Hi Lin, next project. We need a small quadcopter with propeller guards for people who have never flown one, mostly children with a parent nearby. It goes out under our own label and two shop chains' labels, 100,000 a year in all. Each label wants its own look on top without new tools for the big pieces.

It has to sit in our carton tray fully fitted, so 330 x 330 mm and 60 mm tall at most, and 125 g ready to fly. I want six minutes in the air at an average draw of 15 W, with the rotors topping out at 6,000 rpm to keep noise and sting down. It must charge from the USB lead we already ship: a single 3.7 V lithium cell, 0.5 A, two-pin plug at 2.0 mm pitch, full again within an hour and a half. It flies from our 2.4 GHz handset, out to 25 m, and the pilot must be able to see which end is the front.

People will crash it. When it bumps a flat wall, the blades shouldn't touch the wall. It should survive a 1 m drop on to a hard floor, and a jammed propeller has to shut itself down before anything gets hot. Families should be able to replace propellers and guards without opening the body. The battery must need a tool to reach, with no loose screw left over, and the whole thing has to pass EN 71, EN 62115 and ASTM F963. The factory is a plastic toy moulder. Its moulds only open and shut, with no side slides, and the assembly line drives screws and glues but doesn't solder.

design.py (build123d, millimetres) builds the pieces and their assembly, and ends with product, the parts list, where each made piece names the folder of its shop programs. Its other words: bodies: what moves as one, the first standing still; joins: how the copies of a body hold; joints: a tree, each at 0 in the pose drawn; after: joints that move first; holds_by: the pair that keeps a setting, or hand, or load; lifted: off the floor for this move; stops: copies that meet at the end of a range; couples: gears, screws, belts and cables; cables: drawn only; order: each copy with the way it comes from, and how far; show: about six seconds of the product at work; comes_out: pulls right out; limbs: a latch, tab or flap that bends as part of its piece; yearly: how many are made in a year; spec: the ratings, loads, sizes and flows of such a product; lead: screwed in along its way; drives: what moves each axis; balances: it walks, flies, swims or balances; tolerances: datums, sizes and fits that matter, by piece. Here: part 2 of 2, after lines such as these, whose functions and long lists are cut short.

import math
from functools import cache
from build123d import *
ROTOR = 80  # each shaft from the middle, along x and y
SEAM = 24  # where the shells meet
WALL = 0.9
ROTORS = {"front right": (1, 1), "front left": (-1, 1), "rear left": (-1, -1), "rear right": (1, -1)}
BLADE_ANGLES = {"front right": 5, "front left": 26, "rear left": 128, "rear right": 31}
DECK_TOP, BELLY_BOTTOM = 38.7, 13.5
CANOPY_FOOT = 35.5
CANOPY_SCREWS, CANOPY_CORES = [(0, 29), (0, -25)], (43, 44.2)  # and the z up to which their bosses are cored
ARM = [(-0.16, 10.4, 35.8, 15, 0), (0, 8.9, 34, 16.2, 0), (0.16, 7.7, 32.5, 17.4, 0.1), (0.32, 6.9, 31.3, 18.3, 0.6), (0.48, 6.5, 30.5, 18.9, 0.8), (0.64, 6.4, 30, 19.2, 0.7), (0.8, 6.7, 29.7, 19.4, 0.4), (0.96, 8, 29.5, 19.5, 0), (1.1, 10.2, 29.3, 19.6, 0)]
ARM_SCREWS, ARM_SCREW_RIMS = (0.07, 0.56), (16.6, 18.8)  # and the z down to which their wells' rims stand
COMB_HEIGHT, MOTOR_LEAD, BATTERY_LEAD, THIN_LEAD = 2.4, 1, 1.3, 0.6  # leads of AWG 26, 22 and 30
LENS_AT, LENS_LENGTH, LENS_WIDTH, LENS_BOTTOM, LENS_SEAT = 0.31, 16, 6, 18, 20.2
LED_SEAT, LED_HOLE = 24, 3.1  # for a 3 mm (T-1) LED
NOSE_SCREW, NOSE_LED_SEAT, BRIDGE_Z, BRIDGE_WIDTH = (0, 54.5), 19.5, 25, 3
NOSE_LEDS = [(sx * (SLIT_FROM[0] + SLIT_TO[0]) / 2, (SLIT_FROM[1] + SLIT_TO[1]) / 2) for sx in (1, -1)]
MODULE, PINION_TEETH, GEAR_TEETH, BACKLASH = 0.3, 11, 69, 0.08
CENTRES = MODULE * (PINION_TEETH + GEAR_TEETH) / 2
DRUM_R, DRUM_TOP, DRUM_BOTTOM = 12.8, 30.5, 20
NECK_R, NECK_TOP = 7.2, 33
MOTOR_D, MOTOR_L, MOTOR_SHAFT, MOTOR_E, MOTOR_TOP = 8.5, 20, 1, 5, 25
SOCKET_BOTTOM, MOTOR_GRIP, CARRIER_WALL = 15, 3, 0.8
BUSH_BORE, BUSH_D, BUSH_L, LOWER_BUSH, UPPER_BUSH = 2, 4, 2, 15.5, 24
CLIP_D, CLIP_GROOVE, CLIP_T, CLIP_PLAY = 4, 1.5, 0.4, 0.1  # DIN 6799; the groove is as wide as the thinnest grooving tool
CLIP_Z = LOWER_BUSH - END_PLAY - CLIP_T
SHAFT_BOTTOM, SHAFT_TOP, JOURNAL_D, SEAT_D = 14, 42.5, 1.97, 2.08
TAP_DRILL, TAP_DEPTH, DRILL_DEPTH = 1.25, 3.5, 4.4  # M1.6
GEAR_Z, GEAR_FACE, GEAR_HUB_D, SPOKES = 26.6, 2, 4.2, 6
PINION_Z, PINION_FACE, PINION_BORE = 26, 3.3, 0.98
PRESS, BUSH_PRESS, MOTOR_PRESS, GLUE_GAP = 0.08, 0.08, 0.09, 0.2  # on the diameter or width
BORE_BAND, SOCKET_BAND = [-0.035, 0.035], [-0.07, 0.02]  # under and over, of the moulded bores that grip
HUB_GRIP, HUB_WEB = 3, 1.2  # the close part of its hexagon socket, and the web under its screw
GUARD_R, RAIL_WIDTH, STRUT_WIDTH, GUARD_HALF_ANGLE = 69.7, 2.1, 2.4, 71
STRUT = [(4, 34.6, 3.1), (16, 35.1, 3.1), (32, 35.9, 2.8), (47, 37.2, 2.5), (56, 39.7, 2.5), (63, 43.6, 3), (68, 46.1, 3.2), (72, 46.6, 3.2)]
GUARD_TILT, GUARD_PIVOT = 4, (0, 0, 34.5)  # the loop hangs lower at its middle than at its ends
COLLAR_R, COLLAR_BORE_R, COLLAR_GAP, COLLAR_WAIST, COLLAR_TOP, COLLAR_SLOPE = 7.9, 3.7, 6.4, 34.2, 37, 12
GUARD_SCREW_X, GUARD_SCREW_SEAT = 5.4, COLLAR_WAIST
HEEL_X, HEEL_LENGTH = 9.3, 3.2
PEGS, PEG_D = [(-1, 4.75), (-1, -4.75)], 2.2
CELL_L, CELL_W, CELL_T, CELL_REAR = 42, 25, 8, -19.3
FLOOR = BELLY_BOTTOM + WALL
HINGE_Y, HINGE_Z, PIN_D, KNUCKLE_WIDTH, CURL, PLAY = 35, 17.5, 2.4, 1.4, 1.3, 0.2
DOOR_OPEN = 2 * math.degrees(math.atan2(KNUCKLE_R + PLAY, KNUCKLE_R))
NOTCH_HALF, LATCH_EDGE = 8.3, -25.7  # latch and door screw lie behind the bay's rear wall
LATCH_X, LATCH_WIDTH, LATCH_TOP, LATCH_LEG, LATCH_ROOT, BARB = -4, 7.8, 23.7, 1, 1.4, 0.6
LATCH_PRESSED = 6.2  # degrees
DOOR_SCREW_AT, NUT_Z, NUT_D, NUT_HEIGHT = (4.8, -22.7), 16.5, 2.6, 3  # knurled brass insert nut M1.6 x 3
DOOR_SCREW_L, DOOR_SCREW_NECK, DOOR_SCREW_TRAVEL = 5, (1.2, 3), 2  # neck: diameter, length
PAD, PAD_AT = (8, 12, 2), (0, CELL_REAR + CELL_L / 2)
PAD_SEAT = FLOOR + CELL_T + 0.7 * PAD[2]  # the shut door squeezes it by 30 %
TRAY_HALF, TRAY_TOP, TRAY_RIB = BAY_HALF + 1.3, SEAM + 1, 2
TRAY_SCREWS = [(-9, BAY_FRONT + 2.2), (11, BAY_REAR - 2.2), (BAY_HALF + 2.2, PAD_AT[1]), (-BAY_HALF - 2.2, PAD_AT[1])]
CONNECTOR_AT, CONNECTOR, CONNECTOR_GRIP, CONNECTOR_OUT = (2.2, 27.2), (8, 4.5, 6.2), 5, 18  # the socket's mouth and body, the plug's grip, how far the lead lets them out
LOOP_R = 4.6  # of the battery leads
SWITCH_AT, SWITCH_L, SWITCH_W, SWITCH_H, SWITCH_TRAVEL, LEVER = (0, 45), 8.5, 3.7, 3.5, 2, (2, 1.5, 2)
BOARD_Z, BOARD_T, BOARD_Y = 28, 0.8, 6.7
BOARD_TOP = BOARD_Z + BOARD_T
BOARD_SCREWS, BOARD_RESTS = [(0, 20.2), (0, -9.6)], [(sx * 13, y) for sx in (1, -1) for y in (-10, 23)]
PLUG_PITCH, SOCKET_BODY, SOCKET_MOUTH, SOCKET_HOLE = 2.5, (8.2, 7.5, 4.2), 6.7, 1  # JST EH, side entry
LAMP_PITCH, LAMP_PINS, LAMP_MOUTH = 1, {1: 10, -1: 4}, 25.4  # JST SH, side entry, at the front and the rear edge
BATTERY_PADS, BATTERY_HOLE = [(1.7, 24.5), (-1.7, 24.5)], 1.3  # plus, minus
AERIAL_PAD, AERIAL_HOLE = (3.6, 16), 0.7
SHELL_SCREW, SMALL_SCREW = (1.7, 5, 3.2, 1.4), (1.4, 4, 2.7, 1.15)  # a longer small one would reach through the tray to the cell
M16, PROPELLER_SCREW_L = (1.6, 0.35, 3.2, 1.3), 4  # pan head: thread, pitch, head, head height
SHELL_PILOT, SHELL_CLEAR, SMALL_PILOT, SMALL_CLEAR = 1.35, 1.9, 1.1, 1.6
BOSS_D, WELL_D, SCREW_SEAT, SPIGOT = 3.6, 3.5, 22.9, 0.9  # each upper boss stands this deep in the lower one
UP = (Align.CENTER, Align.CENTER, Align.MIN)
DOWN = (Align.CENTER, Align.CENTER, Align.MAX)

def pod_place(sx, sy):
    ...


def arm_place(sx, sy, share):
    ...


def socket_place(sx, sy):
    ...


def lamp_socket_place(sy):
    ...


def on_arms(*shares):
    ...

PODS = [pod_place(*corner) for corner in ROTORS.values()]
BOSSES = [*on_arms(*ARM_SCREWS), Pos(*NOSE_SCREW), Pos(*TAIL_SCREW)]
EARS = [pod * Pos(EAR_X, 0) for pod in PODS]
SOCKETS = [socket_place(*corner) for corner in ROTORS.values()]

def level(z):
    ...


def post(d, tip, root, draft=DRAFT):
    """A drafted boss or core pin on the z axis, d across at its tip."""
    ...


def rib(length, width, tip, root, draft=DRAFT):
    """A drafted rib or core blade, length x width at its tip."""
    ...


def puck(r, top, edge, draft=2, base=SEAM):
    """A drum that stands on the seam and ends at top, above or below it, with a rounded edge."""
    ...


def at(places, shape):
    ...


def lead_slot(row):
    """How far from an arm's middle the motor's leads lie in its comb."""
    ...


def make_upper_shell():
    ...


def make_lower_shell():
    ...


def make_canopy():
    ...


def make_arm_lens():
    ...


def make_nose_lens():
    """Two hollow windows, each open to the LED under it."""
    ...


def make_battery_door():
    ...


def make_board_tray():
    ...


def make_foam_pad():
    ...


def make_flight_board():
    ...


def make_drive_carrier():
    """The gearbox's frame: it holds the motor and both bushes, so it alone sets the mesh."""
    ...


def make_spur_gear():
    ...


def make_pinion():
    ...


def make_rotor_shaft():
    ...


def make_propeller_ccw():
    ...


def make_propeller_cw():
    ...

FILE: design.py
def make_guard():
    def fan(r, start, end, inset):
        """A sector between two struts' middle lines, drawn in from both."""
        with BuildSketch() as sector:
            Circle(r)
            for angle, side in ((start, Align.MIN), (end, Align.MAX)):
                with Locations(Rot(0, 0, angle) * Pos(0, inset if side == Align.MIN else -inset)):
                    Rectangle(4 * r, 2 * r, align=(Align.CENTER, side), mode=Mode.INTERSECT)
        return sector.sketch

    with BuildSketch(level(DRUM_TOP)) as plan:
        add(fan(GUARD_R, -GUARD_HALF_ANGLE, GUARD_HALF_ANGLE, -STRUT_WIDTH / 2))
        fillet(plan.vertices().group_by(Axis.X)[-1], 4.5)
        for start in (-GUARD_HALF_ANGLE, 0):
            window = fan(GUARD_R - RAIL_WIDTH, start, start + GUARD_HALF_ANGLE, STRUT_WIDTH / 2)
            add(window.face().fillet_2d(2.4, window.vertices().sort_by_distance((0, 0, 0))[1:]), mode=Mode.SUBTRACT)
        Circle(COLLAR_R - 0.5, mode=Mode.SUBTRACT)
    with BuildPart() as loop:
        with BuildSketch(Plane.XZ):
            with BuildLine():
                top, under = (Spline(*[(r, z + side * high / 2) for r, z, high in STRUT]) for side in (1, -1))
                Line(top @ 0, under @ 0)
                Line(top @ 1, under @ 1)
            make_face()
        revolve(axis=Axis.Z, revolution_arc=200)
    with BuildPart() as frame:
        add(loop.part.rotate(Axis.Z, -100).rotate(Axis(GUARD_PIVOT, (0, 1, 0)), GUARD_TILT))
        extrude(plan.sketch, amount=20, mode=Mode.INTERSECT)
        rims = [e for f in frame.faces().filter_by(GeomType.REVOLUTION) for e in f.edges() if math.hypot(e.center().X, e.center().Y) > COLLAR_R]
        fillet(rims, 0.7)
    with BuildPart() as guard:
        add(puck(COLLAR_R, COLLAR_TOP + 3, 0.1, 1, COLLAR_WAIST))
        add(puck(COLLAR_R, NECK_TOP, 0.2, 3, COLLAR_WAIST))
        split(bisect_by=Plane(Location((0, 0, COLLAR_TOP), (0, COLLAR_SLOPE, 0))), keep=Keep.BOTTOM)
        add(post(2 * COLLAR_BORE_R, NECK_TOP, COLLAR_TOP + 3), mode=Mode.SUBTRACT)
        add(Pos(-COLLAR_R, 0) * rib(2 * COLLAR_R - 2, COLLAR_GAP, NECK_TOP, COLLAR_TOP + 3), mode=Mode.SUBTRACT)
        add(Pos(GUARD_SCREW_X, 0) * post(2.9, GUARD_SCREW_SEAT, COLLAR_TOP + 1), mode=Mode.SUBTRACT)
        add(Pos(COLLAR_BORE_R, 0) * rib(2.4, 2.4, GUARD_SCREW_SEAT, COLLAR_TOP + 1), mode=Mode.SUBTRACT)
        with Locations((GUARD_SCREW_X, 0, GUARD_SCREW_SEAT)):
            Hole(SMALL_CLEAR / 2, GUARD_SCREW_SEAT - NECK_TOP)
        add(at(PEGS, post(PEG_D - 0.15, NECK_TOP - 1.8, NECK_TOP, 2)))
        add(frame.part)
        add(Pos(HEEL_X, 0) * rib(HEEL_LENGTH, 1.4, DRUM_TOP, COLLAR_WAIST))
    return guard.part


# ---------------------------------------------------------------- bought parts
def make_motor_can():
    with BuildPart() as can:
        Cylinder(MOTOR_D / 2, MOTOR_L, align=DOWN)
        fillet(can.edges().group_by(Axis.Z)[-1], 0.4)
        Cylinder(1.5, 0.5, align=UP)  # nose of the front bearing
        with Locations((0, 0, -MOTOR_L)):
            Cylinder(MOTOR_D / 2 - 0.5, 0.8, mode=Mode.SUBTRACT)  # the brush cap lies inside the rim
        with Locations((0, 0, 0.5)):
            Hole(MOTOR_SHAFT / 2 + 0.03, MOTOR_L - 1.5)
    return can.part


def make_motor_shaft():
    with BuildPart() as shaft:
        with Locations((0, 0, MOTOR_E)):
            Cylinder(MOTOR_SHAFT / 2, MOTOR_E + MOTOR_L - 3, align=DOWN)
        chamfer(shaft.edges().group_by(Axis.Z)[-1], 0.1)
        with Locations((0, 0, MOTOR_E - 0.3)), PolarLocations(MOTOR_SHAFT / 2 - 0.03, 8):
            Cylinder(0.06, PINION_FACE + 0.2, align=DOWN)  # straight knurl
    return shaft.part


def make_bush():
    with BuildPart() as bush:
        Cylinder(BUSH_D / 2, BUSH_L, align=UP)
        Hole(BUSH_BORE / 2)
        chamfer(bush.edges().filter_by(GeomType.CIRCLE), 0.12)
    return bush.part


def make_screw(d, length, head, high):
    with BuildPart() as screw:
        with BuildSketch(Plane.XZ):
            Polygon((0, -length), (0.15, -length), (d / 2, 0.8 * d - length), (d / 2, 0), (head / 2, 0), (head / 2, 0.58 * high), (0.35 * head, high), (0, high), align=None)
        revolve(axis=Axis.Z)
        with Locations((0, 0, high)):
            Box(0.55 * head, 0.35, high, mode=Mode.SUBTRACT)  # cross recess
            Box(0.35, 0.55 * head, high, mode=Mode.SUBTRACT)
    return screw.part


def make_machine_screw(length, neck=None):
    """M1.6 with a pan head; a captive one is necked under the head."""
    d, _, head, high = M16
    shank = [(d / 2, -neck[1]), (neck[0] / 2, -neck[1]), (neck[0] / 2, 0)] if neck else [(d / 2, 0)]
    with BuildPart() as screw:
        with BuildSketch(Plane.XZ):
            Polygon((0, -length), (d / 2 - 0.2, -length), (d / 2, 0.2 - length), *shank, (head / 2, 0), (head / 2, 0.45 * high), (0.31 * head, high), (0, high), align=None)
        revolve(axis=Axis.Z)
        with Locations((0, 0, high)):
            Box(0.55 * head, 0.35, high, mode=Mode.SUBTRACT)  # cross recess
            Box(0.35, 0.55 * head, high, mode=Mode.SUBTRACT)
    return screw.part


def make_nut():
    with BuildPart() as nut:
        Cylinder(NUT_D / 2, NUT_HEIGHT, align=DOWN)
        Hole(M16[0] / 2)
    return nut.part


def make_clip():
    with BuildPart() as clip:
        with BuildSketch():
            Circle(CLIP_D / 2)
            Circle(CLIP_GROOVE / 2, mode=Mode.SUBTRACT)
            Polygon((0, -0.6), (CLIP_D / 2, -0.9), (CLIP_D / 2, 0.9), (0, 0.6), align=None, mode=Mode.SUBTRACT)
        extrude(amount=CLIP_T)
    return clip.part


def make_led():
    with BuildPart() as led:
        Cylinder(1.5, 5.2, align=UP)
        fillet(led.edges().group_by(Axis.Z)[-1], 1.4)
        Cylinder(1.9, 1, align=UP)
        with Locations((0, 1.27), (0, -1.27)):
            Box(0.5, 0.5, 3, align=DOWN)
    return led.part


def make_cell():
    with BuildPart() as cell:
        Box(CELL_W, CELL_L, CELL_T, align=(Align.CENTER, Align.MIN, Align.MIN))
        fillet(cell.edges().filter_by(Axis.Y), 2)
        chamfer(cell.faces().filter_by(Axis.Y).edges(), 0.5)
    return cell.part


def make_motor_socket():
    """JST S2B-EH: its pins stand on the origin, its mouth faces +x."""
    with BuildPart() as socket:
        with Locations((SOCKET_MOUTH, 0)):
            Box(*SOCKET_BODY, align=(Align.MAX, Align.CENTER, Align.MIN))
        with Locations((SOCKET_MOUTH, 0, 2.1)):
            Box(9.6, 6.1, 3, mode=Mode.SUBTRACT)
        with Locations((SOCKET_MOUTH, 0, 4)):
            Box(9.6, 1.6, 1, mode=Mode.SUBTRACT)  # keyway
        with Locations((0, PLUG_PITCH / 2), (0, -PLUG_PITCH / 2)):
            Cylinder(0.4, BOARD_T + 1.4, align=DOWN)
    return socket.part


def make_motor_plug():
    """JST EHR-2, as it sits in its socket."""
    with BuildPart() as plug:
        with Locations((SOCKET_MOUTH - 2.4, 0, 2.1)):
            Box(4.8, 6.1, 3)
        with Locations((SOCKET_MOUTH - 2.4, 0, 3.85)):
            Box(4.8, 1.4, 0.5)  # key
        with Locations((SOCKET_MOUTH + 0.9, 0, 2.2)):
            Box(1.8, 7, 3.8)
    return plug.part


def make_lamp_socket(pins):
    """JST SH: its mouth lies on the origin and faces +x."""
    with BuildPart() as socket:
        Box(4.25, pins * LAMP_PITCH + 2, 2.9, align=(Align.MAX, Align.CENTER, Align.MIN))
        with Locations((0, 0, 1.5)):
            Box(6, pins * LAMP_PITCH + 0.6, 1.8, mode=Mode.SUBTRACT)
        with Locations((0, 0, 1.9)):
            Box(6, pins * LAMP_PITCH + 1.2, 0.6, mode=Mode.SUBTRACT)  # keyways
    return socket.part


def make_lamp_plug(pins):
    with BuildPart() as plug:
        with Locations((-1.5, 0, 1.5)):
            Box(3, pins * LAMP_PITCH + 0.6, 1.8)
        with Locations((-1.5, 0, 1.9)):
            Box(3, pins * LAMP_PITCH + 1.1, 0.5)  # keys
        with Locations((1, 0, 1.5)):
            Box(2, pins * LAMP_PITCH + 2, 2.6)
    return plug.part


def make_battery_socket():
    """On the board's lead. Its mouth lies on the origin and faces +x."""
    with BuildPart() as socket:
        Box(*CONNECTOR, align=(Align.MAX, Align.CENTER, Align.MIN))
        with Locations((0, 0, CONNECTOR[2] / 2)):
            Box(9, 3.3, 5, mode=Mode.SUBTRACT)
        with Locations((0, CONNECTOR[1] / 2, CONNECTOR[2] / 2)):
            Box(9, 1.6, 1.6, mode=Mode.SUBTRACT)  # keyway
    return socket.part


def make_battery_plug():
    with BuildPart() as plug:
        Box(CONNECTOR_GRIP, *CONNECTOR[1:], align=(Align.MIN, Align.CENTER, Align.MIN))
        with Locations((-2.25, 0, CONNECTOR[2] / 2)):
            Box(4.5, 3.3, 5)
        with Locations((-2.25, CONNECTOR[1] / 2 - 0.4, CONNECTOR[2] / 2)):
            Box(4.5, 0.5, 1.4)  # key
    return plug.part


def make_switch_body():
    with BuildPart() as body:
        Box(SWITCH_L, SWITCH_W, SWITCH_H, align=UP)
        Box(LEVER[0] + SWITCH_TRAVEL + 0.1, LEVER[1] + 0.1, 2, mode=Mode.SUBTRACT)
        with Locations((0, 0, SWITCH_H)), GridLocations(2.5, 0, 3, 1):
            Box(0.6, 0.4, 2.5, align=UP)
    return body.part


def make_switch_lever():
    with BuildPart() as lever:
        with Locations((-SWITCH_TRAVEL / 2, 0, 0.95)):
            Box(LEVER[0], LEVER[1], LEVER[2] + 0.95, align=DOWN)
    return lever.part


# ---------------------------------------------------------------- assembly
FLIP = Rot(180, 0, 0)
TURNS = {name: sx * sy for name, (sx, sy) in ROTORS.items()}  # of the rotors; 1: anticlockwise from above
MOTORS = {name: pod * Pos(-CENTRES, 0, MOTOR_TOP) for name, pod in zip(ROTORS, PODS)}
BLADES = {name: Location((sx * ROTOR, sy * ROTOR, 0), (0, 0, BLADE_ANGLES[name])) for name, (sx, sy) in ROTORS.items()}
ANTICLOCKWISE, CLOCKWISE = ([name for name in ROTORS if TURNS[name] == way] for way in (1, -1))

if __name__ == "__main__":
    guard, carrier, gear, pinion, shaft, bush, clip = make_guard(), make_drive_carrier(), make_spur_gear(), make_pinion(), make_rotor_shaft(), make_bush(), make_clip()
    can, motor_shaft, lens, led = make_motor_can(), make_motor_shaft(), make_arm_lens(), make_led()
    ccw, cw, socket, plug = make_propeller_ccw(), make_propeller_cw(), make_motor_socket(), make_motor_plug()
    shell_screw, small_screw, propeller_screw = make_screw(*SHELL_SCREW), make_screw(*SMALL_SCREW), make_machine_screw(PROPELLER_SCREW_L)
    assembly = Compound(children=[
        Location() * make_lower_shell(),  # Lower shell-1
        Location() * make_upper_shell(),  # Upper shell-1
        Location() * make_canopy(),  # Canopy-1
        Location() * make_nose_lens(),  # Nose lens-1
        Location() * make_battery_door(),  # Battery door-1
        Pos(*DOOR_SCREW_AT, BELLY_BOTTOM) * FLIP * make_machine_screw(DOOR_SCREW_L, DOOR_SCREW_NECK),  # Door screw-1
        Pos(*DOOR_SCREW_AT, NUT_Z + NUT_HEIGHT) * make_nut(),  # Door nut-1
        Location() * make_board_tray(),  # Board tray-1
        Pos(*PAD_AT, PAD_SEAT - PAD[2]) * make_foam_pad(),  # Foam pad-1
        Pos(0, CELL_REAR, FLOOR) * make_cell(),  # Battery-1
        Pos(0, 0, BOARD_Z) * make_flight_board(),  # Flight board-1
        Pos(*CONNECTOR_AT, FLOOR) * make_battery_socket(),  # Battery socket-1
        Pos(*CONNECTOR_AT, FLOOR) * make_battery_plug(),  # Battery plug-1
        Pos(*SWITCH_AT, FLOOR) * make_switch_body(),  # Power switch-1
        Pos(*SWITCH_AT, FLOOR) * make_switch_lever(),  # Switch lever-1
        lamp_socket_place(1) * make_lamp_socket(LAMP_PINS[1]),  # Front lamp socket-1
        lamp_socket_place(1) * make_lamp_plug(LAMP_PINS[1]),  # Front lamp plug-1
        lamp_socket_place(-1) * make_lamp_socket(LAMP_PINS[-1]),  # Rear lamp socket-1
        lamp_socket_place(-1) * make_lamp_plug(LAMP_PINS[-1]),  # Rear lamp plug-1
        *[Pos(*spot, NOSE_LED_SEAT) * led for spot in NOSE_LEDS],  # Nose LED
        *[place * socket for place in SOCKETS],  # Motor socket
        *[place * plug for place in SOCKETS],  # Motor plug
        *[place * lens for place in on_arms(LENS_AT)],  # Arm lens
        *[place * Pos(0, 0, LED_SEAT + 1) * FLIP * led for place in on_arms(LENS_AT)],  # Arm LED
        *[pod * carrier for pod in PODS],  # Drive carrier
        *[MOTORS[name] * can for name in ANTICLOCKWISE],  # Motor CW
        *[MOTORS[name] * motor_shaft for name in ANTICLOCKWISE],  # Motor shaft CW
        *[MOTORS[name] * can for name in CLOCKWISE],  # Motor CCW
        *[MOTORS[name] * motor_shaft for name in CLOCKWISE],  # Motor shaft CCW
        *[pod * Pos(-CENTRES, 0, PINION_Z) * pinion for pod in PODS],  # Pinion
        *[pod * gear for pod in PODS],  # Spur gear
        *[place * Pos(0, 0, SHAFT_BOTTOM) * shaft for place in BLADES.values()],  # Rotor shaft
        *[pod * Pos(0, 0, CLIP_Z) * Rot(0, 0, 180) * clip for pod in PODS],  # Shaft clip
        *[pod * Pos(0, 0, z) * bush for z in (LOWER_BUSH, UPPER_BUSH) for pod in PODS],  # Bush
        *[BLADES[name] * ccw for name in ANTICLOCKWISE],  # Propeller CCW
        *[BLADES[name] * cw for name in CLOCKWISE],  # Propeller CW
        *[place * Pos(0, 0, SHAFT_TOP + HUB_WEB) * propeller_screw for place in BLADES.values()],  # Propeller screw
        *[pod * guard for pod in PODS],  # Guard
        *[place * Pos(0, 0, SCREW_SEAT) * FLIP * shell_screw for place in BOSSES + EARS],  # Shell screw
        *[pod * Pos(GUARD_SCREW_X, 0, GUARD_SCREW_SEAT) * small_screw for pod in PODS],  # Guard screw
        *[Pos(*spot, CANOPY_FOOT - WALL) * FLIP * small_screw for spot in CANOPY_SCREWS],  # Canopy screw
        *[Pos(*spot, TRAY_TOP) * small_screw for spot in TRAY_SCREWS],  # Tray screw
        *[Pos(*spot, BOARD_TOP) * small_screw for spot in BOARD_SCREWS],  # Board screw
    ])


# ---------------------------------------------------------------- product
def copies(name, count=4, first=1):
    return [f"{name}-{k}" for k in range(first, first + count)]


def lead(colour, d, points, first, last, bodies=("frame", "frame")):
    """A wire that runs smoothly through points, setting out along first and arriving along last."""
    points = [Vector(p) for p in points]
    ways = [(b - a).normalized() * (c - b).length + (c - b).normalized() * (b - a).length for a, b, c in zip(points, points[1:], points[2:])]
    owners = [bodies[0], *["frame"] * len(ways), bodies[1]]
    return {"d": d, "finish": colour + " plastic", "through": [[on, [round(v, 2) for v in p], [round(v, 3) for v in Vector(way).normalized()]] for on, p, way in zip(owners, points, [first, *ways, last])]}


def seen(place, *points):
    return [(place * Pos(*point)).position for point in points]


def along(place, way):
    return (place * Pos(*way)).position - place.position


def lamp_pin(sy, x):
    """Where a lead enters the front or the rear lamp plug."""
    return Vector(x * LAMP_PITCH, BOARD_Y + sy * (LAMP_MOUTH + 2), BOARD_TOP + 1.5)


def motor_leads(sx, sy):
    """From the brush cap up the fairing, round the carrier, and one above the other through the arm's three combs to the plug."""
    pod, socket, s, wires = pod_place(sx, sy), socket_place(sx, sy), sx * sy, []
    for side, colour in zip((1, -1), ("red", "blue") if s > 0 else ("white", "black")):  # plus, minus
        out = side * s  # 1: the lead that keeps to the outside, and lies uppermost
        z, y = SEAM - 1.15 + 0.52 * out, side * 0.55
        points = seen(pod * Pos(0.9 - CENTRES, y, MOTOR_TOP - MOTOR_L + 0.4), *[(-3.6 * math.cos(a), 0, -3.6 * math.sin(a)) for a in map(math.radians, (0, 48, 96, 144))])
        points += seen(pod, (-7.3, y, 4.65), (-4.8, s * 0.5 + y, 9), (-4.6, s * 2.4 + y, 15), (-5.9 + 0.5 * out, s * (3.5 + 0.3 * out), z - 2.4), (2.6 - CENTRES, s * 5.4, z), (-2 - CENTRES, s * 5.7, z))
        for share, across in ((ARM[6][0], lead_slot(ARM[6])), (ARM[5][0], 3.5), (ARM[4][0], lead_slot(ARM[4])), (ARM[3][0], 4), (ARM[2][0], lead_slot(ARM[2]))):
            points += seen(arm_place(sx, sy, share), (0, s * across, z))
        points += seen(arm_place(sx, sy, ARM_SCREWS[0]), (0, s * (4 + 0.4 * out), z + 3.4))
        points += seen(socket, (SOCKET_MOUTH + 1.8, side * PLUG_PITCH / 2, 2.2))
        wires.append(lead(colour, MOTOR_LEAD, points, (0, 0, -1), along(socket, (-1, 0, 0.2))))
    return wires


def arm_lamp_leads(sx, sy):
    """Under the arm's roof, over the motor's leads, and into the outer pins of the lamp plug."""
    s, lens, wires = sx * sy, arm_place(sx, sy, LENS_AT), []
    for out, colour in ((1, "red"), (-1, "black")):
        pin = lamp_pin(sy, sx * (LAMP_PINS[sy] / 2 - 1 - out / 2))
        points = seen(lens, (-0.25, s * out * 1.27, LED_SEAT + 3)) + seen(arm_place(sx, sy, ARM[2][0]), (0, s * (3.6 + 0.4 * out), SEAM + 3.6))
        points += seen(arm_place(sx, sy, ARM_SCREWS[0]), (0, s * (5.2 + 0.35 * out), SEAM + 4.6))
        points += [pin + Vector(sx * (4.2 + out / 2), sy * (4 + out / 2), 0), pin + Vector(sx * 1.1, sy * (2.8 + 0.2 * out), 0), pin]
        wires.append(lead(colour, THIN_LEAD, points, along(lens, (-1, 0, 0)), (0, -sy, 0)))
    return wires


def battery_leads():
    """The board's lead and the cell's lie in rising loops by the hinge, so that socket and plug come out of the bay together."""

    def loop(sx, start, rise):
        turns = [math.radians(45 * k) for k in range(7)]
        return [start + Vector(sx * LOOP_R * math.sin(a), LOOP_R * (1 - math.cos(a)), rise * (a / turns[-1]) ** 2) for a in turns]

    wires = []
    for side, colour, (x, y) in zip((1, -1), ("red", "black"), BATTERY_PADS):
        rear, front = (Vector(CONNECTOR_AT[0] + reach, CONNECTOR_AT[1], FLOOR + CONNECTOR[2] / 2 + side) for reach in (-CONNECTOR[0], CONNECTOR_GRIP))
        points = [*loop(-1, rear, 3.6 - 0.4 * side)[:-1], (-0.7 + 0.5 * side, 31.5, 21 + 0.45 * side), (x - 0.15 * (side > 0), y + 2.3, SEAM - 0.6), (x, y, BOARD_Z)]
        wires.append(lead(colour, BATTERY_LEAD, points, (-1, 0, 0), (0, -0.3, 1), ("battery lead", "frame")))
        points = [*loop(1, front, 4.1 - 0.4 * side), (front.X - LOOP_R + 0.6 + 0.6 * side, CONNECTOR_AT[1], FLOOR + CELL_T - 0.5 + 0.55 * side), (front.X - LOOP_R + 1 + 1.2 * side, CELL_REAR + CELL_L, FLOOR + CELL_T - 1)]
        wires.append(lead(colour, BATTERY_LEAD, points, (1, 0, 0), (0, -1, -0.3), ("battery plug", "battery")))
    return wires


def nose_leads():
    """The switch and both nose LEDs, to the inner pins of the front lamp plug."""
    wires = []
    for side, colour in ((1, "red"), (-1, "black")):
        tag = Vector(SWITCH_AT[0] + (side + 1) * 1.25, SWITCH_AT[1], FLOOR + SWITCH_H + 2.5)
        wires.append(lead("red", THIN_LEAD, [tag, lamp_pin(1, side / 2) + Vector(0, 7, -2), lamp_pin(1, side / 2)], (0, 0, 1), (0, -1, 0)))
        for sx, (x, y) in zip((1, -1), NOSE_LEDS):
            pin = lamp_pin(1, sx * (2 - side / 2))
            points = [(x - sx * 0.25, y + side * 1, NOSE_LED_SEAT - 2.4), (x - sx * 2.4, y + side * 0.4, NOSE_LED_SEAT - 2.2), (x - sx * 6, y - 1.5 + side * 0.5, NOSE_LED_SEAT), pin + Vector(sx * 2, 8, -3), pin]
            wires.append(lead(colour, THIN_LEAD, points, (-sx, -side * 0.5, 0), (0, -1, 0)))
    return wires


def aerial():
    """A stiff wire, 31 long, that stands up through the hatch and lies back under the canopy"""
    x, y = AERIAL_PAD
    return lead("black", 0.8, [(x, y, BOARD_TOP), (x, y, DECK_TOP + 1), (x, y - 4, DECK_TOP + 5), (x, y - 17.8, DECK_TOP + 5)], (0, 0, 1), (0, -1, 0))


BLACK, ORANGE = "#0c0d12 plastic", "#ff9a48 plastic"
MOTOR = "coreless motor 8.5 x 20, {}, shaft 1 with straight knurl, 3.7 V, 46000 rpm"
MOTOR_HANDS = {"CW": "clockwise (red +, blue -)", "CCW": "anticlockwise (white +, black -)"}
SWITCH = "miniature slide switch SS-12D00G2 with short solder tags, 0.5 A"
MOTOR_CONNECTOR = "JST EH two-pin connector, side-entry socket and crimped plug, 3 A"
LAMP_CONNECTOR = "JST SH {}-pin connector, side-entry socket and crimped plug, 1 A"
BATTERY_CONNECTOR = "two-pin polarised in-line battery connector, 2.0 mm pitch, 9 A, 15 A peak"
RATIO = GEAR_TEETH / PINION_TEETH
NUMBERS = {name: k for k, name in enumerate(ROTORS, 1)}
# The mesh reverses the turn: an anticlockwise rotor has a clockwise motor
PROPELLERS, CANS, ARMATURES = ({name: f"{piece} {hand}-{k}" for names, hand in zip((ANTICLOCKWISE, CLOCKWISE), hands) for k, name in enumerate(names, 1)}
                               for piece, hands in (("Propeller", ("CCW", "CW")), ("Motor", ("CW", "CCW")), ("Motor shaft", ("CW", "CCW"))))
ABOVE, BELOW = [0, 0, 1], [0, 0, -1]
UNSCREWED = 360 * DOOR_SCREW_TRAVEL / M16[1]
UNLOCKED = {"door screw": UNSCREWED, "latch": LATCH_PRESSED}
OPENED = {**UNLOCKED, "door": DOOR_OPEN}

product = {
    "name": "Toy quadcopter with propeller guards",
    "yearly": 100000,
    "pieces": {
        "Lower shell": {"folder": "lower_shell", "material": "ABS", "finish": BLACK},
        "Upper shell": {"folder": "upper_shell", "material": "ABS", "finish": BLACK},
        "Canopy": {"folder": "canopy", "material": "ABS", "finish": BLACK},
        "Nose lens": {"folder": "nose_lens", "material": "PS", "finish": "#e4e8ee plastic"},
        "Arm lens": {"folder": "arm_lens", "material": "PS", "finish": "clear"},
        "Battery door": {"folder": "battery_door", "material": "ABS", "finish": BLACK},
        "Board tray": {"folder": "board_tray", "material": "ABS", "finish": BLACK},
        "Foam pad": {"folder": "foam_pad", "material": "foam", "finish": "dark grey foam"},
        "Flight board": {"folder": "flight_board", "material": "FR4", "finish": "green plastic"},
        "Drive carrier": {"folder": "drive_carrier", "material": "acetal (POM)", "finish": "dark grey plastic"},
        "Pinion": {"folder": "pinion", "material": "PA6", "finish": "white plastic"},
        "Spur gear": {"folder": "spur_gear", "material": "acetal (POM)", "finish": "white plastic"},
        "Rotor shaft": {"folder": "rotor_shaft", "material": "stainless steel 304", "finish": "steel", "threads": [{"male": False, "d": M16[0], "pitch": M16[1], "from": [0, 0, SHAFT_TOP - SHAFT_BOTTOM], "to": [0, 0, SHAFT_TOP - SHAFT_BOTTOM - TAP_DEPTH]}]},
        "Propeller CCW": {"folder": "propeller_ccw", "material": "PP", "finish": ORANGE},
        "Propeller CW": {"folder": "propeller_cw", "material": "PP", "finish": ORANGE},
        "Guard": {"folder": "guard", "material": "PP", "finish": "#14161c plastic"},
        **{f"Motor {hand}": {"bought": MOTOR.format(words), "material": "steel, nickel plated", "finish": "nickel", "grams": 4.8} for hand, words in MOTOR_HANDS.items()},
        **{f"Motor shaft {hand}": {"bought": MOTOR.format(words), "material": "stainless steel", "finish": "steel", "grams": 0.18} for hand, words in MOTOR_HANDS.items()},
        "Bush": {"bought": "sintered bronze bush 2 x 4 x 2, oil filled", "material": "sintered bronze", "finish": "bronze", "grams": 0.13},
        "Shaft clip": {"bought": "DIN6799 1.5", "finish": "blackened steel"},
        "Battery": {"bought": "lithium polymer pouch cell 802540, 3.7 V, 0.5 Ah, 25C, with protection board and thermistor", "material": "cell in aluminium foil", "finish": "aluminium", "grams": 14},
        "Battery socket": {"bought": BATTERY_CONNECTOR, "material": "PA6", "finish": "white plastic", "grams": 0.2},
        "Battery plug": {"bought": BATTERY_CONNECTOR, "material": "PA6", "finish": "white plastic", "grams": 0.2},
        "Motor socket": {"bought": MOTOR_CONNECTOR, "material": "PA6", "finish": "white plastic", "grams": 0.19},
        "Motor plug": {"bought": MOTOR_CONNECTOR, "material": "PA6", "finish": "white plastic", "grams": 0.13},
        **{f"{end} lamp {part}": {"bought": LAMP_CONNECTOR.format(LAMP_PINS[sy]), "material": "PA6", "finish": "white plastic", "grams": grams * LAMP_PINS[sy]}
           for end, sy in (("Front", 1), ("Rear", -1)) for part, grams in (("socket", 0.018), ("plug", 0.012))},
        "Power switch": {"bought": SWITCH, "material": "zinc steel", "finish": "zinc steel", "grams": 0.24},
        "Switch lever": {"bought": SWITCH, "material": "pom", "finish": "black plastic", "grams": 0.04},
        "Arm LED": {"bought": "LED 3 mm, leads clipped, 3 V 10 mA", "material": "epoxy", "finish": "clear", "grams": 0.1},
        "Nose LED": {"bought": "LED 3 mm, leads clipped, 3 V 10 mA", "material": "epoxy", "finish": "clear", "grams": 0.1},
        "Shell screw": {"bought": "TAPPING 1.7x5", "finish": "blackened steel"},
        **{name: {"bought": "TAPPING 1.4x4", "finish": "nickel"} for name in ("Guard screw", "Canopy screw", "Tray screw", "Board screw")},
        "Propeller screw": {"bought": "ISO7045 M1.6x4", "finish": "nickel"},  # with a locking patch
        "Door screw": {"bought": "captive pan head screw M1.6 x 5, cross recess, necked to 1.2", "material": "steel", "finish": "blackened steel", "grams": 0.11,
                       "threads": [{"male": True, "d": M16[0], "pitch": M16[1], "from": [0, 0, -DOOR_SCREW_NECK[1]], "to": [0, 0, -DOOR_SCREW_L]}]},
        "Door nut": {"bought": "INSERT M1.6x3", "finish": "brass"},
    },
    "tolerances": {
        "Spur gear": {"features": [{"at": [0, 0, GEAR_Z + GEAR_FACE], "size": BORE_BAND}]},
        "Pinion": {"features": [{"at": [0, 0, PINION_FACE / 2], "size": BORE_BAND}]},
        "Drive carrier": {"features": [{"at": [-CENTRES, (MOTOR_D - MOTOR_PRESS) / 2, MOTOR_TOP - MOTOR_GRIP / 2], "size": SOCKET_BAND},
                                       *[{"at": [0, (BUSH_D - BUSH_PRESS) / 2, z + BUSH_L / 2], "size": BORE_BAND} for z in (LOWER_BUSH, UPPER_BUSH)]]},
    },
    "bodies": {
        "frame": ["Lower shell-1"],
        **{f"{name} rotor": [PROPELLERS[name], f"Rotor shaft-{k}", f"Spur gear-{k}", f"Shaft clip-{k}", f"Propeller screw-{k}"] for name, k in NUMBERS.items()},
        **{f"{name} armature": [ARMATURES[name], f"Pinion-{k}"] for name, k in NUMBERS.items()},
        "door": ["Battery door-1"],
        "door screw": ["Door screw-1"],
        "battery": ["Battery-1"],
        "battery lead": ["Battery socket-1"],
        "battery plug": ["Battery plug-1"],
        "switch": ["Switch lever-1"],
    },
    "joins": [
        *[join for name, k in NUMBERS.items() for join in (
            [CANS[name], f"Drive carrier-{k}", "press"],
            [f"Pinion-{k}", ARMATURES[name], "press"],
            [f"Bush-{k}", f"Drive carrier-{k}", "press"],
            [f"Bush-{k + 4}", f"Drive carrier-{k}", "press"],
            [f"Spur gear-{k}", f"Rotor shaft-{k}", "press"],
            [f"Arm lens-{k}", "Lower shell-1", "glue"],
            [f"Arm LED-{k}", f"Arm lens-{k}", "glue"],
            [f"Motor socket-{k}", "Flight board-1", "solder"],
        )],
        *[[led, "Lower shell-1", "glue"] for led in copies("Nose LED", 2)],
        *[[f"{end} lamp socket-1", "Flight board-1", "solder"] for end in ("Front", "Rear")],
        ["Nose lens-1", "Upper shell-1", "glue"],
        ["Power switch-1", "Lower shell-1", "glue"],
        ["Foam pad-1", "Board tray-1", "glue"],
        ["Door nut-1", "Board tray-1", "press"],
    ],

    "joints": [
        *[{"name": f"{name} rotor", "type": "hinge", "on": "frame", "moves": f"{name} rotor", "at": [sx * ROTOR, sy * ROTOR, UPPER_BUSH], "axis": ABOVE} for name, (sx, sy) in ROTORS.items()],
        *[{"name": f"{name} motor", "type": "hinge", "on": "frame", "moves": f"{name} armature", "at": list(place.position), "axis": ABOVE} for name, place in MOTORS.items()],
        {"name": "door", "type": "hinge", "on": "frame", "moves": "door", "at": [0, HINGE_Y, HINGE_Z], "axis": [1, 0, 0], "range": [0, DOOR_OPEN], "after": UNLOCKED, "holds_by": ["Battery door-1", "Lower shell-1"], "lifted": True},
        {"name": "door screw", "type": "screw", "on": "frame", "moves": "door screw", "at": [*DOOR_SCREW_AT, BELLY_BOTTOM], "axis": BELOW, "pitch": M16[1], "range": [0, UNSCREWED], "comes_out": True, "lifted": True},
        # The shut door holds the cell and the connector; once it is open the hand draws both out on their leads and unplugs them
        {"name": "battery", "type": "slide", "on": "frame", "moves": "battery", "at": [0, CELL_REAR, FLOOR], "axis": BELOW, "range": [0, CELL_T + WALL + 1], "after": OPENED, "comes_out": True, "holds_by": ["Battery-1", "Battery door-1"], "lifted": True},
        {"name": "battery lead", "type": "slide", "on": "frame", "moves": "battery lead", "at": [*CONNECTOR_AT, FLOOR], "axis": BELOW, "range": [0, CONNECTOR_OUT], "after": OPENED, "comes_out": True, "holds_by": ["Battery socket-1", "Battery door-1"], "lifted": True},
        {"name": "battery plug", "type": "slide", "on": "battery lead", "moves": "battery plug", "at": [*CONNECTOR_AT, FLOOR + CONNECTOR[2] / 2], "axis": [1, 0, 0], "range": [0, CONNECTOR_GRIP], "after": {**OPENED, "battery lead": CONNECTOR_OUT}, "comes_out": True, "holds_by": ["Battery plug-1", "Battery socket-1"], "lifted": True},
        {"name": "switch", "type": "slide", "on": "frame", "moves": "switch", "at": [*SWITCH_AT, FLOOR], "axis": [1, 0, 0], "range": [0, SWITCH_TRAVEL], "holds_by": ["Switch lever-1", "Power switch-1"]},
    ],
    "limbs": [{"name": "latch", "of": "Battery door-1", "box": [[LATCH_X - LATCH_WIDTH / 2 - 0.5, LATCH_EDGE - BARB - 0.5, BELLY_BOTTOM - 2], [LATCH_X + LATCH_WIDTH / 2 + 0.5, LATCH_EDGE + 2.6, LATCH_TOP - 1.2]],
               "at": [LATCH_X, LATCH_EDGE + 1.7, LATCH_TOP - 1], "axis": [1, 0, 0], "range": [0, LATCH_PRESSED]}],
    "stops": [
        {"joint": "door", "at": 0, "between": ["Battery door-1", "Board tray-1"]},
        {"joint": "door", "at": DOOR_OPEN, "between": ["Battery door-1", "Lower shell-1"]},
        {"joint": "battery", "at": 0, "between": ["Battery-1", "Foam pad-1"]},
        {"joint": "battery plug", "at": 0, "between": ["Battery plug-1", "Battery socket-1"]},
    ],
    "couples": [{"follows": f"{name} motor", "drive": f"{name} rotor", "ratio": -RATIO, "between": [f"Pinion-{k}", f"Spur gear-{k}"]} for name, k in NUMBERS.items()],
    "drives": [{"joint": f"{name} rotor", "by": [CANS[name], ARMATURES[name]], "rated": 0.003, "peak": 0.005, "speed": 36000, "brake": False} for name in ROTORS],
    "balances": True,
    # Rails: VBAT, 3.7 V from the cell by its in-line connector and the board's lead (J1), 3 A in hover, 7.2 A at full throttle, 12 A for an instant;
    #        VSW, 3.7 V behind the power switch (pins 5 and 6 of J7), 40 mA, for the regulator alone;
    #        +2V8, from the regulator (U4), 40 mA, for the controller (U1), the six-axis sensor (U2) and the radio (U3).
    # Motors: Q1 to Q4 (22 A) switch one each at its low side, by two AWG 26 leads along the arm to a 3 A socket (J2 to J5). One runs on 1.8 A; held, its
    #        0.45 ohm would draw 8 A. So each has a shunt, by which the controller limits it to 3 A and stops it after 0.3 s there, and a 2 A PTC fuse (F1 to F4).
    # Lamps: Q5 switches all six LEDs, through the front and the rear lamp socket (J7, J8). The aerial is a wire on J6.
    # There are no brakes, encoders or stop button: the switch and a lost signal both shut the motors' gates.
    "cables": [*[wire for corner in ROTORS.values() for wire in motor_leads(*corner) + arm_lamp_leads(*corner)], *battery_leads(), *nose_leads(), aerial()],
    "order": [
        {"put": ["Lower shell-1"]},
        {"put": copies("Arm lens"), "from": ABOVE, "travel": 12},
        {"put": [*copies("Arm LED"), *copies("Nose LED", 2)], "from": ABOVE, "travel": 12},  # LEDs and switch come wired to their two plugs
        {"put": ["Power switch-1", "Switch lever-1"], "from": ABOVE, "travel": 16},
        {"group": "door", "steps": [{"put": ["Battery door-1"]}, {"put": ["Door screw-1"], "from": BELOW, "travel": 6, "lead": M16[1], "at": [*DOOR_SCREW_AT, BELLY_BOTTOM]}]},
        {"put": ["@door"], "from": ABOVE, "travel": 16},
        {"put": ["Battery-1"], "from": ABOVE, "travel": 14},
        {"put": ["Battery socket-1", "Battery plug-1"], "from": ABOVE, "travel": 14},
        {"group": "tray", "steps": [{"put": ["Board tray-1"]}, {"put": ["Door nut-1"], "from": ABOVE, "travel": 12}, {"put": ["Foam pad-1"], "from": BELOW, "travel": 12}]},
        {"put": ["@tray"], "from": ABOVE, "travel": 14},
        {"put": copies("Tray screw", len(TRAY_SCREWS)), "from": ABOVE, "travel": 10},
        {"group": "board", "steps": [
            {"put": ["Flight board-1"]},
            *[{"put": [f"Motor socket-{k}", f"Motor plug-{k}"], "from": ABOVE, "travel": 6} for k in NUMBERS.values()],
            *[{"put": [f"{end} lamp socket-1", f"{end} lamp plug-1"], "from": ABOVE, "travel": 6} for end in ("Front", "Rear")],
        ]},
        {"put": ["@board"], "from": ABOVE, "travel": 14},
        {"put": copies("Board screw", 2), "from": ABOVE, "travel": 10},
        *[step for (name, k), pod in zip(NUMBERS.items(), PODS) for step in (
            {"group": f"{name} spindle", "steps": [{"put": [f"Spur gear-{k}"]}, {"put": [f"Rotor shaft-{k}"], "from": ABOVE, "travel": 18}]},
            {"group": f"{name} drive", "steps": [  # a whole gearbox, which is run before it goes in
                {"put": [f"Drive carrier-{k}"]},
                {"put": [f"Bush-{k}"], "from": BELOW, "travel": 10},
                {"put": [f"Bush-{k + 4}"], "from": ABOVE, "travel": 10},
                {"put": [CANS[name], ARMATURES[name]], "from": BELOW, "travel": 18},
                {"put": [f"Pinion-{k}"], "from": ABOVE, "travel": 6},
                {"put": [f"@{name} spindle"], "from": ABOVE, "travel": 18},
                {"put": [f"Shaft clip-{k}"], "from": list(along(pod, (1, 0, 0))), "travel": 8},
            ]},
            {"put": [f"@{name} drive"], "from": ABOVE, "travel": 22},
        )],
        {"group": "top", "steps": [
            {"put": ["Upper shell-1"]},
            {"put": ["Nose lens-1"], "from": BELOW, "travel": 12},
            {"put": ["Canopy-1"], "from": ABOVE, "travel": 8},
            {"put": copies("Canopy screw", 2), "from": BELOW, "travel": 18},
        ]},
        {"put": ["@top"], "from": ABOVE, "travel": 28},
        {"put": copies("Shell screw", len(BOSSES + EARS)), "from": BELOW, "travel": 16},
        {"put": copies("Guard"), "from": ABOVE, "travel": 20},
        {"put": copies("Guard screw"), "from": ABOVE, "travel": 20},
        {"put": list(PROPELLERS.values()), "from": ABOVE, "travel": 16},
        {"put": copies("Propeller screw"), "from": ABOVE, "travel": 14},
    ],
    "show": [
        {"move": {"switch": SWITCH_TRAVEL}, "seconds": 0.5},
        {"light": True, "seconds": 0.5},
        {"move": {f"{name} rotor": 360 * way for name, way in TURNS.items()}, "seconds": 1.5},
        {"move": {f"{name} rotor": 2160 * way for name, way in TURNS.items()}, "seconds": 3.5, "steady": True},
    ],
    "spec": {"grams": 97, "size": [300, 300, None], "volts": 3.7, "watts": 15, "run_hours": 0.1, "use": "toy", "rpm": 6000},
}
